**Background**

A tackle distributor supplies carp anglers through shops, and fishery lakes that hire out gear by the day. Casting can't place loose bait and a rig together far from the bank. The distributor needs a radio-controlled bait boat with sonar and GPS that carries both to a chosen spot, drops them and comes back. It is a middle-priced product: buyers compare prices, but expect several seasons' use.

**Goals**

- Carry 2 kg of bait in two loads that drop separately, with up to 1.5 kg in either.
- Carry two fishing rigs and release each on command.
- Make at least 0.7 m/s laden, and run for two hours on a charge.
- Answer its handset at 400 m.
- Turn within its own length.
- Report depth, and find saved spots again.
- Stop when the radio link is lost, and get home if weed fouls part of the drive.

**Constraints**

- Volume: 2,000 a year.
- Fit the distributor's carry bag, 700 x 480 x 300 mm inside. The antenna may come off.
- Weigh at most 10 kg without bait. One person carries the laden boat in one hand.
- Charge from the distributor's 12 V, 2 A lead-acid charger, which has a 5.5 x 2.5 mm barrel plug.
- Work with its 433 MHz handset.
- A flat power pack must be changed on the bank without tools.
- Hire lakes must be able to change worn or broken parts with hand tools, without new adhesive or sealant.
- Fresh water, rain, small waves, weed and loose line. The boat is set down on gravel, and will sometimes hit a jetty at full speed.

The designer's answer:

**What the boat must bear**

I take 8.7 kg as the boat's mass with batteries. Laden, it pulls on the handle with (8.7 + 2) x 9.81 = 105 N, so I design for 110 N. One load of 1.5 kg puts 15 N on whatever closes the bait well. A trip of 400 m out and back at 0.7 m/s takes 19 minutes, so two hours cover six trips. At an estimated 1 m/s flat out, a knock against a jetty carries 0.5 x 10.7 x 1² = 5.4 J.

**Two hulls, so that the bait falls clear**

In a single hull, bottom doors lie deep under water and need seals. A tipping hopper needs a motor and lifts 1.5 kg above the deck. Two hulls leave a tunnel, and bait falls straight through it. The tunnel's roof lies 124 mm above the keels, close to the laden waterline, so I let the well be wet and seal the hull around it.

The well narrows from 178 x 320 mm to 108 x 249 mm, with a divider along the middle. Its two doors hinge 60 mm either side of the centreline and hang down against the tunnel's walls. Open, they leave about 113 mm between them.

**Holding 1.5 kg without a shaft through the hull**

A servo and latch would need a moving seal for each door. Instead, each door has two steel keepers held by permanent magnets in pockets in the roof. A pulse in a magnet's coil cancels its pull. A rubber ring behind each magnet, squeezed from 1 to 0.8 mm round a hard stop, shuts off the hole for its leads; sealant would have to be renewed with every magnet.

Spread evenly under the well, 15 N acts about 32 mm from the hinge and the magnets 45 mm from it, so they must hold about 11 N. Two magnets of 30 N, less two ejector springs of 3.5 N, hold 53 N. With the whole load at one end of the free edge, one magnet needs about 20 N and has 26.5 N. The ejectors also push off an empty door. A hand shuts it again.

Doors are moulded ABS on 3 mm stainless rods in acetal saddles. The keepers are 430 stainless, which is magnetic.

**Letting a rig go**

The rig's loop hangs on a 3 mm stainless pin between a moulded guide and a stirrup that bears the pin's tip. A solenoid lifts the pin 6 mm, which clears the 4 mm gap with only 0.2 mm to spare. Tolerances can use that up, so the pin must be shortened; its tip stands 0.8 mm below the stirrup. It is rated at 6.5 N, against a 2 N spring, which leaves about 4 N for the rod seal and the line's friction. A hook on a servo would hold more, but needs a linkage in the wet.

**Pushing and steering with two propellers**

One propeller and a rudder steer poorly at low speed, and one clump of weed strands the boat. Two propellers 262 mm apart turn it by running opposite ways. Either alone pushes off the middle, with no rudder: 6.5 N x 0.131 m = 0.85 N m turns the boat off its course.

A geared, slower propeller would waste less power, but adds a gearbox to each side. A 44 mm propeller of 27 mm pitch needs an estimated 0.04 N m at 6,200 rpm. The motor, with 7,750 rpm free and 0.2 N m at stall, gives 7,750 x (1 - 0.04/0.2) = 6,200 rpm at that torque, so it drives directly. The controller limits each motor to 7.5 A, or 0.1 N m; the coupling is rated at 0.7 N m.

The propellers are cast in 316 stainless, each in an ABS ring with about 2 mm round the tips. A slotted cover guards the intake. Its 15 bottom slots pass about 15 x 4.8 x 21 = 1,500 mm², as much as the propeller's disc, and side gills add more. The covers stay 10 mm above the keels' underside, so on level ground the keels touch first.

**Shafts below the waterline**

Each 5 mm stainless shaft runs in two sintered bushes in a greased brass tube, with a lip seal just aft of the fore bush. Two O-rings close the gap between tube and hull; sealant would have to be cut and renewed whenever a drive came out. Their 2 mm cord sits in a 1.6 mm gap, a squeeze of 20 %.

An aluminium channel lines up motor and tube, and leads the motor's heat into the wet tube. I estimate 40 K of warming flat out.

**A battery in each hull**

The charger settles lead-acid. One 12 V block of 3.5 kg in one hull would heel the boat with 3.5 x 9.81 x 0.1455 = 5 N m, and the well fills the middle. So two 6 V, 10 Ah batteries stand on end, one in each hull, wired in series. Lead-acid gives less than its nominal 120 Wh at this current, about 70 % or 84 Wh. Cruising at 0.8 m/s would take 45 W x 2 h = 90 Wh, so the controller cruises at 0.7 m/s, on about 45 x (0.7/0.8)³ = 30 W, or 60 Wh.

Each stands in a braced tray under its own hatch. The opening is 56.5 x 142 mm and the battery 50 x 94 mm, which leaves room for the fuse and plug on its lid.

**Shells that carry their own bosses**

Laminated or thermoformed shells need cheaper tools, but the hull has 36 screw bosses besides its guides and shaft sleeves, and all would be glued in. At 2,000 a year I mould hull and deck in ABS, 3 mm thick, with 1 degree of draft on most bosses. Side cores form the sleeves.

Two long mouldings never shrink alike. Three slots locate the deck; its other thirteen spigots have 0.8 mm of play a side. Sixteen screws close the rim on a foam gasket, squeezed from 2.5 to 1.6 mm against hard stops. An EPDM bumper grips both flanges.

**A low handle over the well**

The bag's height and the open well call for a low, lengthwise handle. It is moulded ABS with two ribs inside, on four M4 screws. Its weak place is the neck 150 mm from the stern, only 7.5 mm deep. If the feet act as pins, 55 N x 74 mm = 4.1 N m acts there; with I about 450 mm⁴ and the edge 5 mm from the neutral axis, that is 45 MPa, about what ABS bears. Clamped feet relieve it, but I don't rely on that before a load test. This leaves no margin for a jerk, and the boat could fall on a foot: neck and ribs must be deepened until no part sees over 15 MPa, a third of what ABS bears.

**Leads, assembly and repair**

One board in the bow drives everything. The deck's leads end in two keyed plugs on 400 mm tails, so the deck is lifted aside before it is unplugged. The charging socket is live only with the boat switched off.

Each drive is built and run on the bench, then slid into the hull whole. Doors, releases, trays and board follow, then the deck with its hopper, the bumper, the handle and the batteries.

The price is drive repair. The motor's screws face the hull's step, 3 mm behind the mount, so in the boat only a short hex key from above might reach them. Otherwise deck, battery tray, guard, propeller, intake cover and grease plug come off, and the whole drive slides forward out of its O-rings.

The strut round the tube's aft end isn't bonded, so it comes off and frees the aft bush. It stands about 3 mm from the blades. Over that distance the guard's bore narrows by only 0.03 mm a side, which wouldn't hold it, so a steeper cone in the guard's mouth narrows by 0.4 mm.

The screws of handle, motors and couplings have a nylon patch, and need no fresh thread locker. Each ejector is set in its keeper with thread locker, so the two are supplied and changed as one. At the solenoids 3 mm screws would be too short for a patch, so 4 mm screws sit on toothed washers. The grease plug has a rubber washer.

**Check against the brief**

- Bait, 2 kg, 1.5 kg on one door: the locks hold it at rest, with 26.5 N against 20 N at the worst corner; knocks are to be tested. Each side of the well holds only about 1.1 litres below the divider's top, so 1.5 kg of light bait heaps over it: a miss. The divider must rise, and the handle with it for the fingers. At an assumed 0.7 kg a litre, 1.5 kg fills 2.1 litres, and the missing litre takes 1,000,000 / (89 x 320) = 35 mm of the bag's spare 38 mm: to be checked with the lightest bait before the handle is redrawn. Separate drops are to be tested too. Trim is to be tested: I estimate only 24 mm from the water to the rim at the stern.
- Two rigs: to be tested with wet line under tension.
- 0.7 m/s: to be tested; the controller cruises at this speed, and I expect 1 m/s flat out.
- Two hours: to be tested; cruising takes 60 Wh of about 84 Wh.
- 400 m, depth and saved spots: to be tested. The compass sits in the bow, away from the lock magnets.
- Turning, stopping on a lost link, and coming home on one propeller: to be tested. First I must work out whether one propeller, run ahead and astern by turns, can hold a course; if not, rudders must be added.
- Bag: met by this model, at 635 x 434 x 262 mm without the antenna, against 700 x 480 x 300 mm; to be checked again with the higher handle, at about 297 mm.
- Mass, 10 kg: to be weighed on the first boat. I take 8.7 kg; a sum by groups gives 9.2 kg, 0.8 kg inside before the higher divider and handle are added.
- One-hand carry: not met with this neck; to be tested, the deeper neck first.
- Charger: met, with 2 x 6 V in series, a 5.5 x 2.5 mm socket and a 4 A fuse for its 2 A, if the plug's pin is plus, which the distributor must confirm. The hatches are opened for charging, to let out gas. Handset: to be tested.
- Battery change without tools: met. Fingers free the latches, and the pack, 51 mm wide with its loop, lifts through 56.5 mm.
- Hand-tool repair without sealant: met for propellers, guards, doors, rig solenoids and the handle. Motors, aft bushes and the doors' magnets need no sealant or thread locker either, but the seals that allow this are to be tested for leaks: the tubes' O-rings, and the magnets' rubber rings, which bear on only 1.3 mm outside the leads' hole. Missed for what is stuck on: the breather, the gaskets of hatches and well, the battery pads, the cable clips and the sockets of the deck's leads. Grooves, clamps or screws must hold them.
- Water, weed, line and jetty: to be tested. Gravel: stones over 5 mm high reach the transducer, and over 10 mm the intake covers. Both must be load-tested, and the transducer sunk deeper or the covers thickened if they fail; the bag leaves no height for deeper keels.
- Several seasons' use: not shown; bushes, seals, batteries and bare ABS in sunlight need endurance tests.
- Volume: the processes suit 2,000 a year. Price: not costed.

The model that follows doesn't have the higher divider, the higher, deeper handle, the shorter release pins or the fixings without glue yet, and all hold up its release.

design.py (build123d, millimetres) builds the pieces and their assembly, and ends with product, the parts list, where each made piece names the folder of its shop programs. Its other words: bodies: what moves as one, the first standing still; joins: how the copies of a body hold; joints: a tree, each at 0 in the pose drawn; holds_by: the pair that keeps a setting, or hand, or load; stops: copies that meet at the end of a range; followers: pushed along until they touch; springs: their two ends; cables: drawn only; order: each copy with the way it comes from, and how far; show: about six seconds of the product at work; carries: the load of its use; yearly: how many are made in a year; spec: the ratings, loads, sizes and flows of such a product; drives: what moves each axis; tools: tool points with their payload; balances: it walks, flies, swims or balances. Part 1 of 4:

FILE: design.py
"""Radio-controlled catamaran bait boat: x to starboard, y forward from the bumper's aft face, z up from the keels."""

import functools
import math

from build123d import *


SIDES = (-1, 1)  # port, starboard

# Sheer line: straight sides and a half ellipse at the bow
HALF_BEAM, STERN_Y, SHOULDER_Y, BOW_RUN, STERN_CORNER = 196.5, 20, 345, 269, 3
WALL, COVER_WALL, DRAFT = 3, 2.5, 1
FLANGE_Z, FLANGE_OUT, GASKET_GAP, GASKET_T = 147, 9, 1.6, 2.5  # the gaskets are closed-cell foam
HULL_TOP = FLANGE_Z + WALL
DECK_Z = HULL_TOP + GASKET_GAP
BUMPER_Z, SHEER_Z, BUMPER_OUT, PAD_OUT, RIB_PITCH = 141, 162, 16.5, 20.5, 7
STERN_PAD_X, STERN_PAD_Y, BOW_PAD_X, SHOULDER_PAD = 139, 80, 62, (402, 560)

# Hull
BOTTOM_Z, STEP_Z, TUNNEL_Z, TUNNEL_X, BILGE_R, TUNNEL_R = 4, 50, 124, 69, 7, 5
HULL_INSET, FLARE, BOW_RAKE = 1, 0.085, 0.045  # inset under the flange; run for each mm of depth
STEP_Y, TUNNEL_KNEE_Y, TUNNEL_SPREAD = 140, 420, 44
KEEL_Y, KEEL_GAP, KEEL_W = (158, 478), 31, 9  # the port keel is broken for the transducer, and guards it fore and aft
BLANK, BLANK_D, BLANK_DEPTH = (110, 446), 15, 0.5  # a blind seat in the starboard bottom
SHAFT_X, SHAFT_Z, DUCT_R = 131, 46, 26.7
RIM_INSET, RIM_SIDE_Y, RIM_BOW_ANGLES, RIM_STERN = 5.5, (50, 130, 228), (17, 36, 56, 78), (20, 30)  # deck screws
RIM_BOSS_Z, RIM_HEAD_Z, SPIGOT_D, INSERT_HOLE, INSERT_MOUTH = 148.5, 145.5, 7.6, 3.96, 4.02
INSERT_FLANGE, INSERT_FLANGE_T = 8, 0.8  # the inserts' flanges bear on the hull: 15 MPa at the screws' 0.3 N m, and no pull on the knurl
RIM_PLAY, SPIGOT_PLAY, FLUTE_W = 0.8, 0.15, 9.6  # a side: for the shells' unequal shrinkage, and across the three slots that locate the deck
PILOT, SCREW_HOLE, BOSS_D = 2.3, 3.3, 6  # for 2.9 tapping screws
M3_HOLE, BRIDGE_BOSS_Z, SPRUE_Y = 3.4, 136, 418
CLIP_Y, CLIP_Z, CLIP_AXIS = (170, 280, 385), 108, 9.5  # cable clips on the tunnel's walls

# Deck
SKIRT_LEAN, SHOULDER_R, STERN_LEAN, PANEL_LEAN, KNEE_Z = 30, 14, 20, 22.5, 183
QUARTER_Z, QUARTER_SLOPE, QUARTER_END = 184, 0.1, 180
SIDE_DECK = [(250, 205), (400, 209.5), (470, 209), (505, 202.5), (545, 188), (612, 165.5), (660, 146)]  # y, z
RIDGE = [(0, 240.5), (425, 217), (485, 204), (545, 186), (660, 149)]  # y, z of the centre crease
CAMBER, HUMP_X, HUMP_R, PANEL_BORDER, STERN_EDGE_R = 0.055, (119, 109), 6, 4, 2
BONNET = [(432, 92), (485, 80), (545, 56), (640, 8)]  # y, half width
SCOOP_Y, SCOOP_Z, SCOOP_X, SCOOP_TIP = 512, 173, 96, (50, 610)  # bow lamp scoops
BOW_PANEL, BOW_PANEL_DEPTH = [(80, 582), (99, 528), (122, 483), (143, 444), (165, 425), (177, 440), (157, 490), (122, 545), (80, 582)], 0.7  # the sunken oval round each scoop
STERN_LAMP, BOW_LAMP = (101, 30, 202), (116, 186)
SOCKET, CHARGE_FUSE, ANTENNA, SWITCH = (-157, 74), (-155, 108), (151, 101, 193.8), (151, 160)
SWITCH_PANEL, BOOT_LIP = 1.7, 0.8  # the deck under the switch, and the boot's lip as squeezed
SONAR, SONAR_HOLES, RADIO, RADIO_HOLES, MODULE_Z = (-146, 176), (36, 60), (146, 207), 32, 180
VENT_Y, VENT_D = 442, 12  # the hull breathes under the handle's hollow fore foot

# Bait well
WELL_Y, SEAM_Z, WELL_VEE = 255, 184, 9
MOUTH, THROAT, THROAT_Z, COLLAR_LEAN = (89, 160), (54, 124.5), 142, (12, 3)  # half width and half length
COAMING, COAMING_Z, DRIP_Z, DRIP_GAP = (56, 127), 140, 135, 0.6  # the hopper's lip hangs inside the coaming, and sheds water past the gasket
DIVIDER_T, SEAM_LIP, SEAM_CHANNEL = 2.5, 2, (4, 5.6)  # the deck's collar is bonded to the hopper inside this lip
WELL_SCREW = (40, 136.5)  # four screws draw the hopper down on its gasket
LOOM_Y, LOOM_Z = (160, 255, 350), 166  # clips for the deck's leads on the hopper

# Hatches
HATCH_X, HATCH_Y, SEAT_Z, SEAT_ANGLE, SEAT_GAP, HATCH_FOOT_Z = 122.5, (246, 406), 197, 22, 2, 175
OPENING_X, OPENING_Y, FOAM_T = (126, 182.5), (255, 397), 3
NOTCH_X, NOTCH_W, NOTCH_DEPTH = 148, 22, 13  # a finger's recess in the deck at each end
CATCH_Z, CATCH_T, CATCH_SCREW = 180.5, 1.5, 8
POCKET_RUN, POCKET_FLOOR = (2.4, 5), 174.5  # a latch's pocket, beyond and within the hatch's end

# Handle
HANDLE = [(63, 239.5, 18), (76, 243, 18), (100, 249, 16), (150, 258, 14.5), (210, 262, 13.5), (270, 258.5, 12.5), (330, 249, 12), (390, 234, 13.5), (430, 223.5, 18), (455, 217.5, 19), (476, 210.5, 18)]  # y, top, half width
GRIP = [(146, 248), (170, 240), (200, 234), (250, 225), (300, 215), (350, 209), (390, 205), (412, 207)]  # y, bottom
HANDLE_SCREWS, HANDLE_SCREW_X, FOOT_SINK, CAP_D = (76, 460), 9.5, 1.5, 11
GRIP_SCREWS, FOOT_SPIGOT, FOOT_INSERT_HOLE = (205, 280, 355), 8, 4.86

# Drives
GUARD_Y, GUARD_D, GUARD_BORE, PLATE_HALF, PLATE_TOP = (16, 60), 53, 48, 34, 81
LUG_X, GUARD_SCREW_Y, INTAKE_SCREW_Y, INTAKE_Y = 37, 45, (76, 122), (61, 139)
PROP_D, PROP_PITCH, PROP_BORE, HUB_D, HUB_L, BLADE_T, BLADE_EDGE = 44, 27, 4.02, 10, 17, 1.4, 0.3  # 6.5 N and 0.04 N m at 6200 rpm and 1 m/s
SEAT_BORE, SEAT_DEPTH, PIN_SLOT = 5.1, 4.5, 2.6  # the nut, at 1 N m, draws the hub onto the shaft's shoulder; the slot's floor stays clear of the pin
SHAFT_D, SHAFT_END_D, SHAFT_THREAD, SHAFT_FLAT, DRIVE_PIN = 4.97, 3.97, 9, 0.5, 1.5
TUBE_D, TUBE_BORE, TUBE_Y, BUSH_BORE, BUSH_D, BUSH_L, BUSH_FLANGE = 13, 8, (58, 154.5), 5, 9, 6, 2
LIP_SEAL_T, GREASE_Y, WASHER_T, THRUST_T = 2, 110, 0.8, 1
SLEEVE_Y, SLEEVE_D, TUBE_PLAY, SLEEVE_MOUTH, RING_SEAT = 124, 22, 0.15, 17, 5  # the hull's sleeve round each tube holds two O-rings
CORD, CORD_BORE, CORD_FACE = 2, 1.6, 1.5  # O-rings: free, in a bore and on a face
STRUT_Y, STRUT_D, STRUT_LIP, VANE_T = (54.5, 64), 17, 10.8, 1.8
COUPLING_D, COUPLING_L, COUPLING_HUB, END_PLAY = 16, 18, 7, 0.1  # Oldham coupling
MOTOR_D, MOTOR_L, SPINDLE_D, SPINDLE_L, MOTOR_BOSS, MOTOR_HOLES = 35.8, 57, 3.175, 13, 13, 25  # 555 can
MOUNT_W, MOUNT_Z, MOUNT_T, MOUNT_HUB, MOUNT_BORE, MOUNT_SCREW = 44, 31, 4, 8, 12, (16, 166)
COUPLING_Y = TUBE_Y[1] + BUSH_FLANGE + WASHER_T + END_PLAY
MOTOR_Y = COUPLING_Y + COUPLING_L - COUPLING_HUB + SPINDLE_L
MOUNT_Y = TUBE_Y[1] - MOUNT_HUB
SHAFT_Y = (31, COUPLING_Y + COUPLING_HUB)
PROP_Y = TUBE_Y[0] - BUSH_FLANGE - THRUST_T - END_PLAY
PIN_Y = PROP_Y - 1.3

# Doors and locks
DOOR_L, HINGE_X, HINGE_Z, DOOR_Z, ROD_D, ROD_L, DOOR_SWING = 260, 60, 120.5, (121, 123.7), 3, 271, 90
LOCK_X, LOCK_RUN, LOCK_D, LOCK_H, KEEPER_T, LOCK_LEAD = 15, 149, 20, 15, 3, 6.5
LOCK_SEAT = TUNNEL_Z + LOCK_H + 0.8  # the pocket's roof; a rubber ring, 1 thick when free, lies there round a stop for the magnet
SADDLE_RUN, SADDLE_SCREW, SADDLE_T = DOOR_L / 2 + 0.5, 13.5, 4.5
EJECTOR_L, EJECTOR_STROKE, EJECTOR_SUNK = 12, 1, 0.2  # a sprung pin in each keeper pushes 3.5 N against a released magnet's 1 N, so that an empty door opens too

# Rig releases
RIG_X, RIG_Y, STIRRUP_Z, STIRRUP_HOLES, STIRRUP_T = 45, 56, 102, 12.5, 1
GUIDE_Z, BRACKET_HOLES, BRACKET_T, STROKE, PIN_D, PIN_L = (107, 138), (-6, 18), 1.5, 6, 3, 47.5
SOLENOID_AXIS, SOLENOID_L, SOLENOID_HOLES, PLUNGER_OUT, PLUNGER_EYE = 13.1, 39, 20, 26, 6.2
WIPER_D, WIPER_SEAT = 7, 3.2  # the pin's rod seal
LIFTER_Z, LIFTER_D, LIFTER_L = 111, 1.5, 16  # a fingertip lifts the pin by this cross pin
PLUNGER_Z = GUIDE_Z[1] + BRACKET_T
SOLENOID_Z = PLUNGER_Z + PLUNGER_OUT

# Batteries and electronics
BATTERY, BATTERY_Y, BAY_X, BAY_LEAN = (50, 151, 94), 345, 145.5, 3  # 6 V 10 Ah lead-acid; it stands on end, in line with its hatch
TRAY_Z, TRAY_T, PAD_T, TRAY_SCREWS, SEAT_DROP = 15, 2, 3, ((0, -30), (0, 30)), 0.5
BATTERY_Z = TRAY_Z + TRAY_T + PAD_T
BRACE_HALF, BRACE_PLAY, BRACE_KEY = (22, 10), 0.3, (5.5, 3.5)  # a tray's inboard and outboard braces, and the hull's ribs that hold them
TRANSDUCER, TRANSDUCER_D, TRANSDUCER_H, POCKET_Z = (-121, 430), 50, 13, 18  # its back seats on the hull, and its face lies 1 inside the bottom
GLAND_D, GLAND_W, GLAND_Z = 18, 2.7, POCKET_Z + WALL + 1  # the groove for its O-ring, and the seat of its nut
BOARD, BOARD_Y, BOARD_Z, BOARD_T, BOARD_HOLES = (110, 80), 492, 145, 1.6, (101, 71)
BOX_WALL, BOX_GAP, BOX_TOP, BOX_SCREW_X, BOX_EAR = 2, 1.5, 165, 30, (36, 49)
BOX_JOINT = BOARD_Z + BOARD_T
GPS_Y, GPS_HOLES = 570, 40
EDGE_PLUGS = {"fore lock": -27, "aft lock": -18, "release": -9, "module": 11.5, "lamps": 23}  # along each side of the board
DECK_PLUG, POLE_PITCH, POLE_COLUMNS = (36, 478), 6.35, {-1: 4, 1: 3}  # the deck's two plugs on the box's cover, three rows of poles each
MOTOR_PLUG_X, PLUG_PINS = 33, (13.1, 9.9, 15.6)  # the motors', the signals' and the battery's plugs: their pins from the board's edge


def tan(degrees):
    return math.tan(math.radians(degrees))


def between(rows, at, column=1):
    """Straight-line value of a table's column."""
    a, b = next(((a, b) for a, b in zip(rows, rows[1:]) if at <= b[0]), rows[-2:])
    return a[column] + (b[column] - a[column]) * (at - a[0]) / (b[0] - a[0])


def ring(points, radius=0, corners=None):
    """A closed outline through points, its corners rounded."""
    wire = Wire.make_polygon(points)
    if not radius:
        return wire
    chosen = [v for v in wire.vertices() if corners is None or any((Vector(v) - Vector(points[k])).length < 1e-6 for k in corners)]
    face = Face(wire)
    return face.fillet_2d(radius, [v for v in face.vertices() if any((Vector(v) - Vector(c)).length < 1e-6 for c in chosen)]).outer_wire()


def taper(*wires):
    return Solid.make_loft(list(wires), ruled=True)


def block(x0, x1, y0, y1, z0, z1, draft=DRAFT, radius=0, at=None):
    """A drafted block. Its sizes hold at z0 (or at), and it grows toward z1."""
    grown = lambda z: (z - (z0 if at is None else at)) * math.copysign(tan(1), z1 - z0) * draft
    x0, x1, y0, y1 = *sorted((x0, x1)), *sorted((y0, y1))
    return taper(*(ring([(x0 - g, y0 - g, z), (x1 + g, y0 - g, z), (x1 + g, y1 + g, z), (x0 - g, y1 + g, z)], radius and radius + g) for z in sorted((z0, z1)) for g in [grown(z)]))


def post(x, y, z0, z1, d, draft=DRAFT):
    """A round boss or pocket, d across at z0 and growing toward z1."""
    plane, length = Plane((x, y, z0), x_dir=(1, 0, 0), z_dir=(0, 0, z1 - z0)), abs(z1 - z0)
    return Solid.make_cone(d / 2, d / 2 + length * tan(draft), length, plane) if draft else Solid.make_cylinder(d / 2, length, plane)


def pin(x, y, z0, z1, d):
    return post(x, y, z0, z1, d, 0)


def pilot(x, y, floor, mouth, d=PILOT - 0.1):
    """A cored hole for a tapping screw or an insert, d across at its floor."""
    return post(x, y, floor, mouth, d, 0.6)


def bar_y(x, z, y0, y1, d):
    return Solid.make_cylinder(d / 2, y1 - y0, Plane((x, y0, z), x_dir=(1, 0, 0), z_dir=(0, 1, 0)))


def cone_y(y0, y1, d0, d1):
    return Solid.make_cone(d0 / 2, d1 / 2, y1 - y0, Plane((0, y0, 0), x_dir=(1, 0, 0), z_dir=(0, 1, 0)))


def turned(points):
    """A solid of revolution about z through (radius, z) points."""
    with BuildPart() as part:
        with BuildSketch(Plane.XZ):
            Polygon(*points, align=None)
        revolve(axis=Axis.Z)
    return part.part


def tube(bore, outside, z0, z1):
    return turned([(bore / 2, z0), (outside / 2, z0), (outside / 2, z1), (bore / 2, z1)])


def across(edges, half=260):
    """A side profile, drawn at x = 0, run across the boat."""
    return Solid.extrude(Face(Wire(edges)).moved(Location((-half, 0, 0))), (2 * half, 0, 0))


def lines(*points):
    """Straight edges through (y, z) points."""
    return [Edge.make_line((0, *a), (0, *b)) for a, b in zip(points, points[1:])]


def along(points, y0, y1):
    """A cross section of (x, z) points, run from y0 to y1."""
    return Solid.extrude(Face(ring([(x, y0, z) for x, z in points])), (0, y1 - y0, 0))


def both(shape):
    return [shape, shape.mirror(Plane.YZ)]


def sheer(out, z, rake=0, stern=None, corner=None):
    """The sheer line grown by out, at height z; rake draws the bow in."""
    a, b = HALF_BEAM + out, BOW_RUN + out - rake
    y, r = STERN_Y - out if stern is None else stern, corner or max(STERN_CORNER + out, 1.5)
    bow = Edge.make_ellipse(b, a, Plane((0, SHOULDER_Y, z), x_dir=(0, 1, 0), z_dir=(0, 0, 1)), -90, 90)
    k = r * (1 - math.sqrt(0.5))
    return Wire([bow, Edge.make_line((-a, SHOULDER_Y, z), (-a, y + r, z)), Edge.make_three_point_arc((-a, y + r, z), (k - a, y + k, z), (r - a, y, z)), Edge.make_line((r - a, y, z), (a - r, y, z)),
                 Edge.make_three_point_arc((a - r, y, z), (a - k, y + k, z), (a, y + r, z)), Edge.make_line((a, y + r, z), (a, SHOULDER_Y, z))])


def slab(out, z0, z1, **shape):
    return Solid.extrude(Face(sheer(out, z0, **shape)), (0, 0, z1 - z0))


def rim_screws():
    """x, y and the outward heading of each deck screw; None for those in the stern bridge."""
    a, b = HALF_BEAM - RIM_INSET, BOW_RUN - RIM_INSET
    half = [(a, y, 0) for y in RIM_SIDE_Y]
    half += [(a * math.cos(t), SHOULDER_Y + b * math.sin(t), math.degrees(math.atan2(a * math.sin(t), b * math.cos(t)))) for t in map(math.radians, RIM_BOW_ANGLES)]
    return [*half, *((-x, y, 180 - turn) for x, y, turn in half), *((s * RIM_STERN[0], RIM_STERN[1], None) for s in SIDES)]


LOCKS = [(s * LOCK_X, WELL_Y + e * LOCK_RUN) for s in SIDES for e in SIDES]
SADDLE_SCREWS = [(s * HINGE_X, WELL_Y + e * (SADDLE_RUN + SADDLE_SCREW)) for s in SIDES for e in SIDES]
WELL_SCREWS = [(s * WELL_SCREW[0], WELL_Y + e * WELL_SCREW[1]) for s in SIDES for e in SIDES]
STIRRUP_SCREWS = [(s * RIG_X + e * STIRRUP_HOLES, RIG_Y) for s in SIDES for e in SIDES]
BRACKET_SCREWS = [(s * (RIG_X + BRACKET_HOLES[0]), RIG_Y + e * BRACKET_HOLES[1]) for s in SIDES for e in SIDES]
GUARD_SCREWS = [(s * SHAFT_X + e * LUG_X, GUARD_SCREW_Y) for s in SIDES for e in SIDES]
INTAKE_SCREWS = [(s * SHAFT_X + e * LUG_X, y) for s in SIDES for e in SIDES for y in INTAKE_SCREW_Y]
MOUNT_SCREWS = [(s * SHAFT_X + e * MOUNT_SCREW[0], MOUNT_SCREW[1]) for s in SIDES for e in SIDES]
CATCH_SCREWS = [(s * NOTCH_X, y + e * CATCH_SCREW) for s in SIDES for y, e in zip(HATCH_Y, SIDES)]
BATTERY_SCREWS = [(s * BAY_X + x, BATTERY_Y + y) for s in SIDES for x, y in TRAY_SCREWS]
BOX_SCREWS = [(s * BOX_SCREW_X, BOARD_Y) for s in SIDES]
GPS_SCREWS = [(s * GPS_HOLES / 2, GPS_Y) for s in SIDES]
BOARD_SCREWS = [(s * BOARD_HOLES[0] / 2, e * BOARD_HOLES[1] / 2) for s in SIDES for e in SIDES]
BOX_EARS = [(s * BOX_EAR[0], BOX_EAR[1]) for s in SIDES] + [(16, -BOX_EAR[1])]
SONAR_SCREWS = [(SONAR[0] + s * SONAR_HOLES[0] / 2, SONAR[1] + s * SONAR_HOLES[1] / 2) for s in SIDES]
RADIO_SCREWS = [(RADIO[0] + s * RADIO_HOLES / 2, RADIO[1]) for s in SIDES]
FOOT_SCREWS = [(s * HANDLE_SCREW_X, y) for y in HANDLE_SCREWS for s in SIDES]


def transom_y(z):
    return STERN_Y + HULL_INSET + (FLANGE_Z - z) * FLARE


def tunnel_x(z):
    return TUNNEL_X + (TUNNEL_Z - z) * FLARE


def bay_walls(z):
    """The inner faces of the starboard hull beside its battery, at height z: inboard and outboard."""
    return tunnel_x(z) + WALL, HALF_BEAM - HULL_INSET - (FLANGE_Z - z) * FLARE - WALL


def tunnel_outline(z, wall):
    x, knee = tunnel_x(z) + wall, TUNNEL_KNEE_Y
    side = lambda s: Edge.make_tangent_arc((s * x, knee, z), (0, 1, 0), (s * (x + TUNNEL_SPREAD), knee + 215, z))
    far = x + TUNNEL_SPREAD
    return Wire([Edge.make_line((x, 0, z), (x, knee, z)), side(1), Edge.make_line((far, knee + 215, z), (-far, knee + 215, z)), side(-1),
                 Edge.make_line((-x, knee, z), (-x, 0, z)), Edge.make_line((-x, 0, z), (x, 0, z))])


def duct(s, wall, y0=10):
    """The round roof over a shaft; it widens aft, for its side core."""
    size = lambda y: 2 * (DUCT_R + wall + (transom_y(SHAFT_Z) - y) * tan(0.6))
    return cone_y(y0, STEP_Y + 10, size(y0), size(STEP_Y + 10)).moved(Location((s * SHAFT_X, 0, SHAFT_Z)))


@functools.cache
def hull_body(wall):
    """The two hulls and their bridge, wall inside the skin."""
    low, high = BOTTOM_Z + wall, HULL_TOP + wall
    level = lambda z: sheer(-HULL_INSET - (FLANGE_Z - z) * FLARE - wall, z, rake=(FLANGE_Z - z) * BOW_RAKE, corner=BILGE_R + 4 - wall)
    with BuildPart() as tunnel:
        add(taper(tunnel_outline(-5, wall), tunnel_outline(TUNNEL_Z + wall, wall)))
        fillet([e for e in tunnel.edges().group_by(Axis.Z)[-1] if abs(e.center().X) > 1], TUNNEL_R + wall)
    step_y = lambda z: STEP_Y + wall + (STEP_Z - z) * tan(2)
    step = lambda top: across(lines((0, -5), (0, top), (step_y(top), top), (step_y(-5), -5), (0, -5)))
    with BuildPart() as body:
        add(taper(level(low), level(high)))
        add([tunnel.part, step(STEP_Z + wall)], mode=Mode.SUBTRACT)
        fillet([e for e in body.edges() if SHOULDER_Y + 150 < e.center().Y and is_crease(body.part, e) and e.bounding_box().max.Z < TUNNEL_Z + wall + 0.1 and e.center().Z > low + 1
                or e.center().Y < 40 and abs(e.center().X) < 90 and STEP_Z + wall + 1 < e.center().Z < TUNNEL_Z + wall + 0.1], BILGE_R + 1 - wall)
        flat = lambda e, z: abs(e.bounding_box().min.Z - z) < 0.01 and abs(e.bounding_box().max.Z - z) < 0.01
        fillet([e for e in body.edges() if flat(e, STEP_Z + wall) and e.center().Y < STEP_Y - 1], BILGE_R - wall)
        fillet([e for e in body.edges() if flat(e, low) and e.center().Y > STEP_Y + 10], BILGE_R - wall)
        add([duct(s, wall) & step(90) for s in SIDES], mode=Mode.SUBTRACT)
    return body.part


def is_crease(solid, edge):
    """Whether the two faces at this edge meet at an angle."""
    a, b = (f.normal_at(edge @ 0.5) for f in solid.faces() if any(edge.is_same(e) for e in f.edges()))
    return a.get_angle(b) > 5


def well(half, z, grow=0, vee=0, radius=4):
    """The bait well's outline at height z; its fore end is a shallow vee."""
    x, run = half[0] + grow[0] if isinstance(grow, tuple) else half[0] + grow, half[1] + (grow[1] if isinstance(grow, tuple) else grow)
    points = [(x, WELL_Y - run, z), (x, WELL_Y + run, z), (0, WELL_Y + run + vee, z), (-x, WELL_Y + run, z), (-x, WELL_Y - run, z)]
    return ring(points, radius, (0, 1, 3, 4)) if vee else ring([*points[:2], *points[3:]], radius)


def throat(grow, z0, z1, draft=DRAFT):
    return block(-COAMING[0] - grow, COAMING[0] + grow, WELL_Y - COAMING[1] - grow, WELL_Y + COAMING[1] + grow, z0, z1, draft, 3 + grow, at=COAMING_Z)


def flute(x, y, turn):
    """The pocket that leads a driver up to a deck screw"""
    half = FLUTE_W / 2
    if turn is None:
        return post(x, y, RIM_HEAD_Z, TUNNEL_Z - 1, FLUTE_W)
    return block(-half, 15, -half, half, RIM_HEAD_Z, 20, 0.6, half - 0.15).moved(Location((x, y, 0), (0, 0, turn)))


def flute_wall(x, y, turn):
    half = FLUTE_W / 2 + COVER_WALL
    if turn is None:
        return post(x, y, HULL_TOP, TUNNEL_Z, 2 * half)
    return block(-half, 18, -half, half, HULL_TOP, 15, 0.6, half - 0.2).moved(Location((x, y, 0), (0, 0, turn)))


def spigot_pocket(x, y):
    """Two slots amidships and one at the stern locate the deck and let it shrink; the other spigots only space it"""
    tight, free, lead_in = INSERT_FLANGE / 2 + SPIGOT_PLAY, INSERT_FLANGE / 2 + RIM_PLAY, 12
    if y != RIM_SIDE_Y[-1] and (x, y) != RIM_STERN:
        return post(x, y, RIM_BOSS_Z, HULL_TOP + 1, 2 * free, lead_in)
    a, b = (tight, free) if (x, y) == RIM_STERN else (free, tight)
    return block(x - a, x + a, y - b, y + b, RIM_BOSS_Z, HULL_TOP + 1, lead_in, tight - 0.1)


def keels(wall):
    runs = [(SHAFT_X, *KEEL_Y), (-SHAFT_X, KEEL_Y[0], TRANSDUCER[1] - KEEL_GAP), (-SHAFT_X, TRANSDUCER[1] + KEEL_GAP, KEEL_Y[1])]
    return [block(x - KEEL_W / 2 + wall, x + KEEL_W / 2 - wall, y0 + wall, y1 - wall, wall, BOTTOM_Z + wall + 1, 15, KEEL_W / 2 - wall - 0.3) for x, y0, y1 in runs]


def in_bay(s):
    """The middle of a battery tray's underside; z leans outboard, toward the hatch."""
    return Location((s * BAY_X, BATTERY_Y, TRAY_Z), (0, s * BAY_LEAN, 0))


def sprue(top):
    """The hull is gated in the middle of its bridge; the stub is cut off level with the flange"""
    return post(0, SPRUE_Y, top, TUNNEL_Z + 1, 5 - 2 * (top - HULL_TOP) * tan(DRAFT))


def aft(s, y):
    """On a shaft's line, z pointing aft."""
    return Location((s * SHAFT_X, y, SHAFT_Z), (90, 0, 0))


SLEEVE_L = STEP_Y - SLEEVE_Y


def sleeve_bore(past=0):
    """(radius, z) from the floor of the O-rings' seat, over its lead-in, to the sleeve's mouth."""
    seat = TUBE_D / 2 + CORD_BORE
    return [(seat, 0), (seat, RING_SEAT), (SLEEVE_MOUTH / 2, RING_SEAT + 1), (SLEEVE_MOUTH / 2 + (SLEEVE_L + past - RING_SEAT - 1) * tan(DRAFT), SLEEVE_L + past)]


def tube_bores():
    land, inside = TUBE_D / 2 + TUBE_PLAY, STEP_Y - MOUNT_Y
    return [turned([(0, inside), (land, inside), (land, 0), *sleeve_bore(1), (0, SLEEVE_L + 1)]).moved(aft(s, STEP_Y)) for s in SIDES]


def brace_keys(s):
    """Two ribs on each wall of a hull take a battery tray's brace between them."""
    keys = []
    for k, (e, half, proud) in enumerate(zip(SIDES, BRACE_HALF, BRACE_KEY)):
        top = (in_bay(1) * Location((bay_walls(CLIP_Z)[k] - BAY_X, 0, TRAY_H))).position.Z
        x, run = bay_walls(top)[k], half + BRACE_T / 2 + BRACE_PLAY
        keys += [block(s * (x + e * 2), s * (x - e * proud), BATTERY_Y + f * run, BATTERY_Y + f * (run + 1.6), top, top - 16 * proud, 0.6) for f in SIDES]
    return keys


@functools.cache
def make_hull():
    """Both hulls, the bridge and the coaming of the well in one moulding."""
    floor, roof, bridge = BOTTOM_Z, STEP_Z + 1, TUNNEL_Z + 1
    with BuildPart() as room:
        add(hull_body(WALL))
        add(keels(WALL))
        add([flute_wall(*screw) for screw in rim_screws()], mode=Mode.SUBTRACT)
        add([throat(WALL, COAMING_Z, bridge), *(post(x, y, COAMING_Z, bridge, FLUTE_W + 2 * COVER_WALL) for x, y in WELL_SCREWS)], mode=Mode.SUBTRACT)  # coaming
        add([post(x, y, LOCK_SEAT + WALL, bridge, LOCK_D + 5.6) for x, y in LOCKS], mode=Mode.SUBTRACT)
        add([post(*TRANSDUCER, POCKET_Z + WALL, floor, TRANSDUCER_D + 7), post(*TRANSDUCER, GLAND_Z, POCKET_Z, GLAND_D + 10, 15)], mode=Mode.SUBTRACT)
        bosses = [post(x, y, BRIDGE_BOSS_Z, bridge, BOSS_D) for x, y in SADDLE_SCREWS + STIRRUP_SCREWS + BOX_SCREWS + GPS_SCREWS]
        bosses += [post(x, y, GUIDE_Z[1], bridge, BOSS_D) for x, y in BRACKET_SCREWS] + [post(s * RIG_X, RIG_Y, GUIDE_Z[1], bridge, WIPER_D + 3.4) for s in SIDES]
        bosses += [post(x, y, STEP_Z + 12, roof, BOSS_D + 1) for x, y in GUARD_SCREWS + INTAKE_SCREWS] + [post(x, y, TRAY_Z - SEAT_DROP, floor, BOSS_D) for x, y in BATTERY_SCREWS]
        bosses += [boss for x, y in MOUNT_SCREWS for boss in (post(x, y, MOUNT_Z, floor, BOSS_D, 0.5), block(x - 0.7, x + 0.7, STEP_Y + 3, MOTOR_Y - 1, MOUNT_Z, floor, 0.5))]
        add([*bosses, sprue(HULL_TOP + WALL)], mode=Mode.SUBTRACT)
        for s in SIDES:
            rests = [block(s * (BAY_X - 24), s * (BAY_X + 24), BATTERY_Y + run - 0.9, BATTERY_Y + run + 0.9, TRAY_Z + 2, 1) - block(-40, 40, -60, 60, 0, 9, 0).moved(in_bay(s)) for run in (-44, -14, 14, 44)]
            add([*brace_keys(s), *rests], mode=Mode.SUBTRACT)
    with BuildPart() as hull:
        add(hull_body(0))
        add([slab(FLANGE_OUT, FLANGE_Z, HULL_TOP), *keels(0), *(post(0, 0, SLEEVE_L, -2, SLEEVE_D).moved(aft(s, STEP_Y)) for s in SIDES)])
        add(room.part, mode=Mode.SUBTRACT)
        add([flute(*screw) for screw in rim_screws()], mode=Mode.SUBTRACT)
        add(throat(0, COAMING_Z + 1, TUNNEL_Z - 1), mode=Mode.SUBTRACT)
        add([post(s * RIG_X, RIG_Y, GUIDE_Z[0], TUNNEL_Z + 1, 8) for s in SIDES])  # guides of the release pins
        add([block(s * HINGE_X - 1.4, s * HINGE_X + 1.4, WELL_Y + e * (SADDLE_RUN + 0.5), WELL_Y + e * (SADDLE_RUN + 5), HINGE_Z + ROD_D / 2, TUNNEL_Z + 1, 0) for s in SIDES for e in SIDES])  # nibs over the hinge rods
        pockets = [post(x, y, LOCK_SEAT, TUNNEL_Z - 1, LOCK_D + 0.3, 0.6) for x, y in LOCKS] + [post(*TRANSDUCER, POCKET_Z, -1, TRANSDUCER_D + 1)]
        pockets += [post(x, y, COAMING_Z - WALL, TUNNEL_Z - 1, FLUTE_W) for x, y in WELL_SCREWS] + [post(*BLANK, BOTTOM_Z + BLANK_DEPTH, 0, BLANK_D, 15)]
        pockets += [spigot_pocket(x, y) for x, y, _ in rim_screws()] + [pin(s * RIG_X, RIG_Y, GUIDE_Z[1] - WIPER_SEAT, GUIDE_Z[1] + 1, WIPER_D) for s in SIDES]
        pockets += [block(s * RIG_X - LIFTER_D / 2 - 0.2, s * RIG_X + LIFTER_D / 2 + 0.2, RIG_Y - 6, RIG_Y, LIFTER_Z + STROKE + LIFTER_D, GUIDE_Z[0] - 1, 0.6) for s in SIDES]  # the lifters' slots
        add(pockets, mode=Mode.SUBTRACT)
        add([pin(x, y, TUNNEL_Z + LOCK_H, LOCK_SEAT + 1, 8) for x, y in LOCKS])  # stops behind the lock magnets
        add(tube(GLAND_D, GLAND_D + 2 * GLAND_W, POCKET_Z - 1, POCKET_Z + CORD_FACE).moved(Location((*TRANSDUCER, 0))), mode=Mode.SUBTRACT)
        holes = [pin(x, y, RIM_HEAD_Z - 1, HULL_TOP, 3 + 2 * RIM_PLAY) for x, y, _ in rim_screws()] + [pilot(*TRANSDUCER, GLAND_Z + 1, POCKET_Z - 1, 14.3)]
        holes += [pin(x, y, COAMING_Z - WALL - 1, COAMING_Z + 1, 3 + 2 * RIM_PLAY) for x, y in WELL_SCREWS]
        holes += [pin(x + e, y, TUNNEL_Z + 10, TUNNEL_Z + LOCK_H + 5, M3_HOLE) for x, y in LOCKS for e in (0, math.copysign(LOCK_LEAD, x))]
        holes += [pilot(s * RIG_X, RIG_Y, TUNNEL_Z, z, PIN_D + 0.25) for s in SIDES for z in (GUIDE_Z[0] - 1, GUIDE_Z[1])]
        holes += [pilot(x, y, BRIDGE_BOSS_Z - 2, TUNNEL_Z - 1) for x, y in SADDLE_SCREWS + STIRRUP_SCREWS] + [pilot(x, y, STEP_Z + 9, STEP_Z - 1) for x, y in GUARD_SCREWS + INTAKE_SCREWS]
        holes += [pilot(x, y, TUNNEL_Z + 2.5, GUIDE_Z[1] + 1) for x, y in BRACKET_SCREWS + BOX_SCREWS + GPS_SCREWS]
        holes += [pilot(x, y, floor + 2.5, TRAY_Z + 1) for x, y in BATTERY_SCREWS] + [pilot(x, y, MOUNT_Z - 11, MOUNT_Z + 1) for x, y in MOUNT_SCREWS]
        add([*holes, *tube_bores()], mode=Mode.SUBTRACT)
    return hull.part


FUNNEL_LEAN = [math.degrees(math.atan2(b - a, SEAM_Z - THROAT_Z)) for a, b in zip(THROAT, MOUTH)]  # its sides and its aft end


def funnel(wall, past=0):
    """With past: the room inside, which runs out at the mouth and down through the lip."""
    grow = wall / math.cos(math.radians(FUNNEL_LEAN[0]))
    mix = lambda z: (z - THROAT_Z) / (SEAM_Z - THROAT_Z)
    level = lambda z: well([a + (b - a) * mix(z) for a, b in zip(THROAT, MOUTH)], z, grow, 0.6 + (WELL_VEE - 0.6) * mix(z), 3.5 + grow)
    lip = [well(THROAT, DRIP_Z - past, -0.15, 0.6, 3.35)] if past else []
    return taper(*lip, level(THROAT_Z), level(SEAM_Z + past))


def well_end(z, e):
    """How far the funnel's aft (-1) or fore (1) end lies from its middle, at height z."""
    mix = (z - THROAT_Z) / (SEAM_Z - THROAT_Z)
    return e * (THROAT[1] + (MOUTH[1] - THROAT[1]) * mix) + (e > 0) * (0.45 + (WELL_VEE - 0.6) * mix)


def make_hopper():
    """The funnel under the deck's collar; it is bonded to the deck, and screwed down on the hull's coaming."""
    seat, boss = COAMING_Z + GASKET_GAP, COAMING_Z + INSERT_FLANGE_T
    inner, outer = SEAM_CHANNEL
    with BuildPart() as hopper:
        add(funnel(COVER_WALL))
        add([throat(WALL + 0.8, seat, seat + 5.5), throat(-DRIP_GAP, DRIP_Z, THROAT_Z + 1, 2)])  # seat of the gasket, and the lip
        add([post(x, y, boss, boss + 20, SPIGOT_D, 0.6) for x, y in WELL_SCREWS])
        extrude(Face(well(MOUTH, SEAM_Z + SEAM_LIP, outer, WELL_VEE, outer + 3.7)), COVER_WALL + SEAM_LIP, dir=(0, 0, -1), taper=DRAFT)  # seat of the collar
        extrude(Face(well(MOUTH, SEAM_Z, inner, WELL_VEE, inner + 3.7)), 2 * SEAM_LIP, dir=(0, 0, 1), mode=Mode.SUBTRACT)
        add([funnel(0, 0.3), *(post(x, y, boss, boss + 16, INSERT_MOUTH, -0.6) - funnel(COVER_WALL - 0.3) for x, y in WELL_SCREWS)], mode=Mode.SUBTRACT)
        for e in SIDES:  # ribs that hold the divider
            low, high = THROAT_Z + 1, SEAM_Z - 3
            y0, y1 = (WELL_Y + well_end(z, e) for z in (low, high))
            fin = across(lines((y0 + e * 0.5, low), (y0 + e * 0.7, low + 6), (y1 - e * 5, high), (y1 + e * 1.5, high), (y0 + e * 1.5, low), (y0 + e * 0.5, low)), 10)
            add([fin & block(s * (DIVIDER_T / 2 + 0.6), s * (DIVIDER_T / 2 + 2.2), 0, 500, SEAM_Z, THROAT_Z, 0.6) for s in SIDES])
    return hopper.part


def divider_outline():
    low, high, tongue = THROAT_Z + 1, SEAM_Z - 1, THROAT[1] - 0.6
    return [(-tongue, TUNNEL_Z + 0.5), (tongue, TUNNEL_Z + 0.5), (tongue, low), *((well_end(z, e), z) for z, e in ((low, 1), (high, 1), (high, -1), (low, -1))), (-tongue, low)]


def make_divider():
    """Parts the well into two chambers; sketched flat, x forward and y up."""
    with BuildPart() as divider:
        with BuildSketch():
            Polygon(*divider_outline(), align=None)
        extrude(amount=DIVIDER_T / 2, both=True)
    return divider.part


def ridge_z(y):
    return between(RIDGE, y)


def quarter_z(y):
    return QUARTER_Z + (y - STERN_Y) * QUARTER_SLOPE


def stern_y(z):
    return STERN_Y + (z - SHEER_Z) * tan(STERN_LEAN)


def roof(drop):
    """All that lies under the cambered centre of the deck."""
    sections = [ring([(-170, y, 120), (170, y, 120), (170, y, z - drop - 170 * CAMBER), (0, y, z - drop), (-170, y, z - drop - 170 * CAMBER)]) for y, z in RIDGE]
    return taper(*sections)


def panel_recess(wall, past=0):
    """The stern panel lies back behind a raised border."""
    top = ridge_z(48) - PANEL_BORDER
    x, z = HUMP_X[0] - PANEL_BORDER * 0.7, top - HUMP_X[0] * CAMBER
    foot = x + (z - KNEE_Z + 5) * tan(SKIRT_LEAN)
    depth = lambda z: stern_y(KNEE_Z) + (z - KNEE_Z) * tan(PANEL_LEAN) + wall
    behind = across(lines((-past, 170), (depth(170), 170), (depth(250), 250), (-past, 250), (-past, 170)))
    return behind if wall else behind & along([(-foot, KNEE_Z - 5), (foot, KNEE_Z - 5), (x, z), (0, top), (-x, z)], -past, 70)


@functools.cache
def deck_body(wall):
    """Side decks, the raised centre and the bonnet, wall inside the skin."""
    side = wall / math.cos(math.radians(SKIRT_LEAN))
    level = lambda z: sheer(-(z - SHEER_Z) * tan(SKIRT_LEAN) - side, z, stern=-40, corner=2)
    skirt = taper(level(130), level(245))
    crown = Edge.make_spline([(0, QUARTER_END, quarter_z(QUARTER_END) - wall), *((0, y, z - wall * (1.07 if y > 520 else 1)) for y, z in SIDE_DECK)], tangents=[(0, 1, QUARTER_SLOPE), (0, 1, -0.42)])
    last = (crown @ 1).Y, (crown @ 1).Z
    with BuildPart() as sides:
        add(skirt & across([crown, *lines(last, (last[0], 135), (0, 135), (0, quarter_z(0) - wall), (QUARTER_END, quarter_z(QUARTER_END) - wall))]))
        fillet([e for e in sides.edges() if e.bounding_box().min.Z > 150 and e.center().Y > 1 and (abs(e.center().X) > 1 or e.center().Y > 500)], SHOULDER_R - wall)
    hump = taper(*(ring([(s * (x - side + run * 70 * tan(SKIRT_LEAN)), y, z - run * 70) for s, run in ((-1, 1), (1, 1), (1, -0.3), (-1, -0.3))])
                   for y in (0, 470) for x, z in [(HUMP_X[0] + (HUMP_X[1] - HUMP_X[0]) * y / RIDGE[1][0], between(RIDGE[:2], y) - HUMP_X[0] * CAMBER)]))
    trough = lambda z: ring([*((x + wall * 1.45 + (z - 200) * 1.2, y, z) for y, x in BONNET), *((-x - wall * 1.45 - (z - 200) * 1.2, y, z) for y, x in BONNET[::-1])])
    bonnet = taper(trough(196), trough(230)).fuse(Solid.extrude(Face(trough(196)), (0, 0, -60)))
    with BuildPart() as centre:
        add(hump & roof(wall))
        fillet([e for e in centre.edges() if abs(e.center().X) > 100 and e.center().Z > 195 and e.bounding_box().size.Y > 10], HUMP_R - wall)
    with BuildPart() as deck:
        add([sides.part, centre.part])
        add(bonnet - roof(wall), mode=Mode.SUBTRACT)
        add(across(lines((-10, 125), (stern_y(125) + wall * 1.07, 125), (stern_y(250) + wall * 1.07, 250), (-10, 250), (-10, 125))), mode=Mode.SUBTRACT)
        if not wall:  # the stern's edge is rounded outside only
            stern = deck.faces().filter_by(GeomType.PLANE).sort_by(Axis.Y)[0]
            fillet([e for e in stern.edges() if e.bounding_box().max.Z > SHEER_Z + 5], STERN_EDGE_R)
        add(taper(sheer(0.3 - wall, DECK_Z - wall, stern=STERN_Y - 0.4 + wall), sheer(-2.7 - wall, 250, stern=STERN_Y + 2.6 + wall)), mode=Mode.INTERSECT)
    return deck.part


def scoop(wall):
    """The hollow before the starboard bow lamp"""
    def level(z):
        back, inner = SCOOP_Y - wall - (z - BOW_LAMP[1]) * tan(DRAFT), wall * 1.3 + (z - SCOOP_Z) * tan(15)
        return ring([(200, back, z), (200, SCOOP_TIP[1], z), (SCOOP_TIP[0] - inner, SCOOP_TIP[1], z), (SCOOP_X + 9 - inner, back, z)], 4 + wall, (3,))
    return taper(level(SCOOP_Z - wall), level(225))


def seat_z(x):
    return SEAT_Z - (x - HATCH_X) * tan(SEAT_ANGLE)


def over_seat(rise):
    """All that lies more than rise above the starboard hatch's sloping seat."""
    return along([(110, seat_z(110) + rise), (215, seat_z(215) + rise), (215, 240), (110, 240)], 220, 430)


def hatch_recess(wall):
    return block(HATCH_X - wall, 212, HATCH_Y[0] - wall, HATCH_Y[1] + wall, 150, 230, DRAFT, 7 + wall, at=SEAT_Z) & over_seat(-wall * 1.08)


def at_hatch_end(y, e, half, beyond, within, z0, z1, draft=DRAFT, radius=0):
    """A block about the starboard hatch's latch at its end y, aft (-1) or fore (1)."""
    return block(NOTCH_X - half, NOTCH_X + half, y + e * beyond, y - e * within, z0, z1, draft, radius)


def finger_recesses(wall):
    """At each end of the starboard hatch: room for a finger, with the catch on its floor, and the pocket that the latch hangs in."""
    half = NOTCH_W / 2 + wall
    return [room for y, e in zip(HATCH_Y, SIDES) for room in (at_hatch_end(y, e, half, NOTCH_DEPTH + wall, POCKET_RUN[1] + wall, CATCH_Z - wall, 215, DRAFT, 2 + wall),
                                                              at_hatch_end(y, e, half - 0.2, POCKET_RUN[0] + wall, POCKET_RUN[1] + wall - 0.2, POCKET_FLOOR - wall, CATCH_Z + 1 - wall, DRAFT, 1.8 + wall))]


def bow_panel():
    with BuildPart() as panel:
        with BuildSketch(Plane.XY.offset(SHEER_Z)):
            with BuildLine():
                Spline(*BOW_PANEL)
            make_face()
        extrude(amount=60)
        add(deck_body(BOW_PANEL_DEPTH), mode=Mode.SUBTRACT)
    return panel.part


def foot_seat(k, drop=0):
    """The flat seat of the handle's aft (0) or fore (1) foot."""
    y0, y1 = ((HANDLE[0][0] - 0.6, 100), (420, HANDLE[-1][0] + 0.6))[k]
    z = lambda y: foot_z(y) - drop
    return across(lines((y0 - drop, z(y0 - drop)), (y1 + drop, z(y1 + drop)), (y1 + drop, 260), (y0 - drop, 260), (y0 - drop, z(y0 - drop))), 20 + drop)


def foot_z(y):
    return between(RIDGE[:2] if y < WELL_Y else RIDGE[1:3], y) - FOOT_SINK


def insert_z(y):
    """Where a spigot of the handle bears on its insert"""
    return foot_z(y) - 1.2


def collar(wall, low):
    level = lambda z: well(MOUTH, z, tuple(wall + 0.3 + (z - SEAM_Z) * tan(lean) for lean in COLLAR_LEAN), WELL_VEE, 4 + wall)
    return taper(level(low), level(250))


def lamp_bores(past=3):
    stern = [cone_y(20, STERN_LAMP[1] + LAMP_PANEL + 1, 12.8, 12.3).moved(Location((s * STERN_LAMP[0], 0, STERN_LAMP[2]))) for s in SIDES]
    return stern, [bar_y(s * BOW_LAMP[0], BOW_LAMP[1], SCOOP_Y - 6, SCOOP_Y + past, 12.4) for s in SIDES]


def hatch_opening():
    return block(*OPENING_X, *OPENING_Y, 165, 205, 0.6, 1, at=seat_z(OPENING_X[1])) & over_seat(-4.5)


LAMP_BOSS = 20
LAMP_PANEL = 12  # from a stern lamp's seat to its nut
ON_VENT = Location((0, VENT_Y, foot_z(VENT_Y) - WALL), (math.degrees(math.atan(foot_z(VENT_Y + 1) - foot_z(VENT_Y))), 0, 0))
ON_QUARTER = lambda x, y, turn=0: Location((x, y, quarter_z(y)), (math.degrees(math.atan(QUARTER_SLOPE)), 0, turn))

@functools.cache
def make_deck():
    lamp_x, lamp_y, lamp_z = STERN_LAMP
    with BuildPart() as room:
        add(deck_body(WALL))
        add([panel_recess(WALL * 1.08), *both(scoop(WALL)), *both(hatch_recess(WALL)), collar(WALL, SEAM_Z), foot_seat(0, WALL), foot_seat(1, WALL)], mode=Mode.SUBTRACT)
        add([wall for recess in finger_recesses(COVER_WALL) for wall in both(recess)] + [post(x, y, CATCH_Z - 10, CATCH_Z - 1, BOSS_D + 1) for x, y in CATCH_SCREWS], mode=Mode.SUBTRACT)
        ramp = along([(OPENING_X[0] - 0.2, seat_z(OPENING_X[0]) - 1), (OPENING_X[0] - 0.4, seat_z(OPENING_X[0]) - 5), (HATCH_X - 1.6, 179), (HATCH_X - 2.6, 179), (HATCH_X - 2.8, SEAT_Z - 1)], *OPENING_Y)
        add([rib for e in SIDES for rib in both(ramp & block(100, 140, BATTERY_Y + e * 30 - 0.8, BATTERY_Y + e * 30 + 0.8, 178, 200))], mode=Mode.SUBTRACT)  # lead a rising battery into its opening
        seats = [block(s * lamp_x - 11, s * lamp_x + 11, 20, lamp_y + LAMP_PANEL, lamp_z - 11, lamp_z + 20, 0.6, at=lamp_z + 6)
                 & (bar_y(s * lamp_x, lamp_z, 20, 50, LAMP_BOSS + 0.6) + block(s * lamp_x - LAMP_BOSS / 2 - 0.3, s * lamp_x + LAMP_BOSS / 2 + 0.3, 20, 50, lamp_z, lamp_z + 20, 0.6)) for s in SIDES]
        add(seats, mode=Mode.SUBTRACT)
        rise = 200 - DECK_Z
        boss = turned([(INSERT_HOLE / 2, 0), (4, 0), (4 + rise * tan(0.6), rise), (INSERT_HOLE / 2 - rise * tan(0.6), rise)])
        add([boss.moved(Location((x, y, DECK_Z))) for x, y, _ in rim_screws()], mode=Mode.SUBTRACT)
        add([post(x, y, insert_z(y) - 12.5, 245, 10) for x, y in FOOT_SCREWS] + [post(x, y, MODULE_Z, 215, BOSS_D) for x, y in SONAR_SCREWS + RADIO_SCREWS], mode=Mode.SUBTRACT)
        add(block(-12, 12, -8.5, 8.5, -SWITCH_PANEL, -WALL - 1, 15).moved(ON_SWITCH))
    with BuildPart() as deck:
        add(deck_body(0))
        add(both(bow_panel()), mode=Mode.SUBTRACT)
        add([panel_recess(0), *both(scoop(0)), *both(hatch_recess(0)), foot_seat(0), foot_seat(1)], mode=Mode.SUBTRACT)
        add([room for recess in finger_recesses(0) for room in both(recess)], mode=Mode.SUBTRACT)
        add([slab(FLANGE_OUT, DECK_Z, DECK_Z + WALL), *(cone_y(lamp_y, lamp_y + LAMP_PANEL, LAMP_BOSS - 0.4, LAMP_BOSS).moved(Location((s * lamp_x, 0, lamp_z))) for s in SIDES), post(*ANTENNA, ANTENNA[2] - 3.5, 15, 10)])
        add(room.part, mode=Mode.SUBTRACT)
        tip = RIM_BOSS_Z + INSERT_FLANGE_T
        spigot = turned([(INSERT_MOUTH / 2, tip), (SPIGOT_D / 2 - 0.05, tip), (SPIGOT_D / 2, DECK_Z), (INSERT_HOLE / 2, DECK_Z)])
        add([spigot.moved(Location((x, y, 0))) for x, y, _ in rim_screws()])
        add([collar(0, SEAM_Z - 1), *both(hatch_opening())], mode=Mode.SUBTRACT)
        holes = [hole for x, y in FOOT_SCREWS for hole in (pilot(x, y, insert_z(y) - 10.5, 245, FOOT_INSERT_HOLE), pin(x, y, insert_z(y), 245, FOOT_SPIGOT + 0.5))]
        holes += [pilot(x, y, quarter_z(y) - 4, MODULE_Z - 1, 2.05) for x, y in SONAR_SCREWS + RADIO_SCREWS]
        holes += [pilot(x, y, CATCH_Z - 8.6, CATCH_Z + 1) for x, y in CATCH_SCREWS] + [post(0, VENT_Y, foot_z(VENT_Y) - 6, 220, VENT_D)]
        holes += [pin(x, y, 180, 200, 12.5) for x, y in (SOCKET, CHARGE_FUSE)] + [pin(*ANTENNA[:2], 180, 200, 6.5), post(*ANTENNA[:2], ANTENNA[2] - WALL, 180, 12)]
        holes += [block(SWITCH[0] - 6.5, SWITCH[0] + 6.5, SWITCH[1] - 9.75, SWITCH[1] + 9.75, 190, 202, 0), *sum(lamp_bores(), [])]
        add(holes, mode=Mode.SUBTRACT)
    return deck.part


def hatch_plan(inset):
    return block(HATCH_X + inset, 230, HATCH_Y[0] + inset, HATCH_Y[1] - inset, 230, 150, 1.2, 7 - inset, at=HATCH_FOOT_Z + 5 * (inset < 1))


HATCH_EDGE = dict(out=-6.5, rake=25)
TONGUE_W, TONGUE_T, BARB, CATCH_GAP = 14, 1.5, 1.2, 0.2  # a fingertip presses the tongue back with about 15 N, and its square barb lets go
BARB_Z, STOP_Z, TOE_Z = CATCH_Z - 0.03, BATTERY_Z + BATTERY[1] + 3, 168.5
HATCH_GAP = 0.5


def latch_bay(y, e, wall=0, top=215):
    """The hatch's rim, and with it the gasket, passes behind each latch."""
    return at_hatch_end(y, e, NOTCH_W / 2 + 0.4 + wall, 2, POCKET_RUN[1] + 0.5 + wall, top, 175, 0.6)


def tongue(y, e):
    """Hangs from the hatch's skin, flush with its end, and hooks under the catch."""
    face, tip, top = y - e * HATCH_GAP, BARB_Z - 4.5, 215
    back, barb = face - e * TONGUE_T, face + e * (CATCH_GAP + BARB)
    side = across(lines((face + e, top), (face + e, BARB_Z), (barb, BARB_Z), (barb, BARB_Z - 1), (face - e * 0.5, tip), (back, tip), (back - e * (top - tip) * tan(1.8), top), (face + e, top)))
    blade = side & block(NOTCH_X - TONGUE_W / 2, NOTCH_X + TONGUE_W / 2, 200, 450, tip - 1, top, 0.6, at=BARB_Z)
    return blade - (block(100, 200, 200, 450, BARB_Z, 220, 0) - hatch_plan(HATCH_GAP))


def hatch_ribs():
    """Two toes locate the hatch in the opening's outer corners, and two ribs keep the battery down in its tray."""
    edge = OPENING_X[1] - 0.3
    toe = [(edge - 12, 215), (edge - 6, TOE_Z), (edge - 1.2, TOE_Z), (edge - 0.1, TOE_Z + 1.5), (edge + 0.4, 215)]
    stop = [(OPENING_X[0] + 4, 215), (OPENING_X[0] + 14, STOP_Z), (edge - 10, STOP_Z), (edge - 8, 215)]
    places = [*((toe, y - e * 1.7) for y, e in zip(OPENING_Y, SIDES)), *((stop, BATTERY_Y + e * 35) for e in SIDES)]
    return [along(side, y - 3, y + 3) & block(100, 200, y - 0.65, y + 0.65, TOE_Z - 1, 216, 0.55) for side, y in places]


@functools.cache
def make_starboard_hatch():
    ends = list(zip(HATCH_Y, SIDES))
    hanging = [*hatch_ribs(), *(tongue(*end) for end in ends)]
    with BuildPart() as room:
        add(hatch_plan(2.8))
        add([latch_bay(*end, 2.1) for end in ends], mode=Mode.SUBTRACT)
        add([latch_bay(*end) for end in ends])
        add(hanging, mode=Mode.SUBTRACT)
    with BuildPart() as hatch:
        add(deck_body(0) & hatch_plan(HATCH_GAP))
        add(over_seat(SEAT_GAP), mode=Mode.INTERSECT)
        add(slab(z0=150, z1=230, **HATCH_EDGE), mode=Mode.INTERSECT)
        add(room.part & deck_body(WALL), mode=Mode.SUBTRACT)
        add([shape - over_seat(SEAT_GAP) for shape in hanging])
    return hatch.part


CATCH_OUTLINE = [(s * (NOTCH_W / 2 - 0.2), y) for s, y in ((-1, CATCH_SCREW + HATCH_GAP - CATCH_GAP), (1, CATCH_SCREW + HATCH_GAP - CATCH_GAP), (1, CATCH_SCREW - NOTCH_DEPTH + 1.6))]
CATCH_OUTLINE += [(s * (NOTCH_W / 2 - 1.6), CATCH_SCREW - NOTCH_DEPTH + 0.2) for s in SIDES[::-1]] + [(0.2 - NOTCH_W / 2, CATCH_SCREW - NOTCH_DEPTH + 1.6)]


def make_hatch_catch():
    """Lies on the floor of a finger's recess, whose walls keep it square; y points to the hatch"""
    with BuildPart() as catch:
        with BuildSketch():
            Polygon(*CATCH_OUTLINE[::-1], align=None)
            Circle(SCREW_HOLE / 2, mode=Mode.SUBTRACT)
        extrude(amount=CATCH_T)
    return catch.part


def make_port_hatch():
    with BuildPart() as hatch:
        add(mirror(make_starboard_hatch(), about=Plane.YZ, mode=Mode.PRIVATE))
    return hatch.part


def hatch_gasket_outline():
    """Outer and inner corners (u along the slope, y, radius)."""
    u = lambda x: (x - HATCH_X) / math.cos(math.radians(SEAT_ANGLE))
    x0, x1, y0, y1 = OPENING_X[0] - 0.3, OPENING_X[1] + 0.3, HATCH_Y[0] + 0.8, HATCH_Y[1] - 0.8
    bay = lambda y, e: [(u(NOTCH_X + s * (NOTCH_W / 2 + 0.5)), y - e * run, 0) for s, run in ((-1, 0.8), (-1, POCKET_RUN[1] + 0.4), (1, POCKET_RUN[1] + 0.4), (1, 0.8))][::-e]
    outer = [(0.5, y0, 6.5), *bay(HATCH_Y[0], -1), (u(190), y0, 1), (u(190), SHOULDER_Y + 12, 50), (u(187.8), SHOULDER_Y + 38, 50), (u(185.2), y1, 1), *bay(HATCH_Y[1], 1), (0.5, y1, 6.5)]
    return outer, [(u(x), y, 1.3) for x, y in ((x0, OPENING_Y[0] - 0.4), (x1, OPENING_Y[0] - 0.4), (x1, OPENING_Y[1] + 0.4), (x0, OPENING_Y[1] + 0.4))]


def rounded(corners):
    """A flat face through (x, y, radius) corners."""
    face = Face(Wire.make_polygon([(x, y, 0) for x, y, _ in corners]))
    for x, y, radius in corners:
        if radius:
            face = face.fillet_2d(radius, [face.vertices().sort_by_distance((x, y, 0))[0]])
    return face


def cut_ring(outer, inner, thickness):
    with BuildPart() as gasket:
        with BuildSketch():
            add(rounded(outer))
            for hole in inner:
                add(rounded(hole), mode=Mode.SUBTRACT)
        extrude(amount=thickness)
    return gasket.part


def make_hatch_gasket():  # of the softest closed-cell foam, about 25 N in all
    outer, inner = hatch_gasket_outline()
    return cut_ring(outer, [inner], FOAM_T)


def well_gasket_outline():
    corners = lambda grow: [(s * (COAMING[0] + grow), WELL_Y + e * (COAMING[1] + grow), 3 + grow) for s, e in ((1, -1), (1, 1), (-1, 1), (-1, -1))]
    return corners(WALL + 0.6), corners(0.1 - DRIP_GAP)


def make_well_gasket():
    outer, inner = well_gasket_outline()
    return cut_ring(outer, [inner], GASKET_T)


RIM_GASKET = (-0.3, FLANGE_OUT - 1)  # its edges, from the sheer line


def make_rim_gasket():
    with BuildPart() as gasket:
        add(slab(RIM_GASKET[1], 0, GASKET_T))
        add(slab(RIM_GASKET[0], -1, GASKET_T + 1), mode=Mode.SUBTRACT)
    return gasket.part


def pad_ribs():
    """Places of the grooves in the starboard bumper's pads."""
    a, b = HALF_BEAM + PAD_OUT, BOW_RUN + PAD_OUT
    bow = Edge.make_ellipse(b, a, Plane((0, SHOULDER_Y, 0), x_dir=(0, 1, 0), z_dir=(0, 0, 1)), -90, 0)
    steps = round(bow.length / RIB_PITCH)
    points = [bow @ ((k + 0.5) / steps) for k in range(steps)]
    on_bow = [(p.X, p.Y) for p in points if SHOULDER_PAD[0] + 6 < p.Y < SHOULDER_PAD[1] - 5 or p.X < BOW_PAD_X - 6]
    return on_bow + [(x, STERN_Y - PAD_OUT) for x in range(STERN_PAD_X + 8, 198, RIB_PITCH)] + [(a, y) for y in range(STERN_PAD_Y - 8, 20, -RIB_PITCH)]


def bumper_channel():
    return slab(FLANGE_OUT + 0.2, FLANGE_Z + 0.15, DECK_Z + WALL - 0.15)  # a little narrower than the flanges that it grips
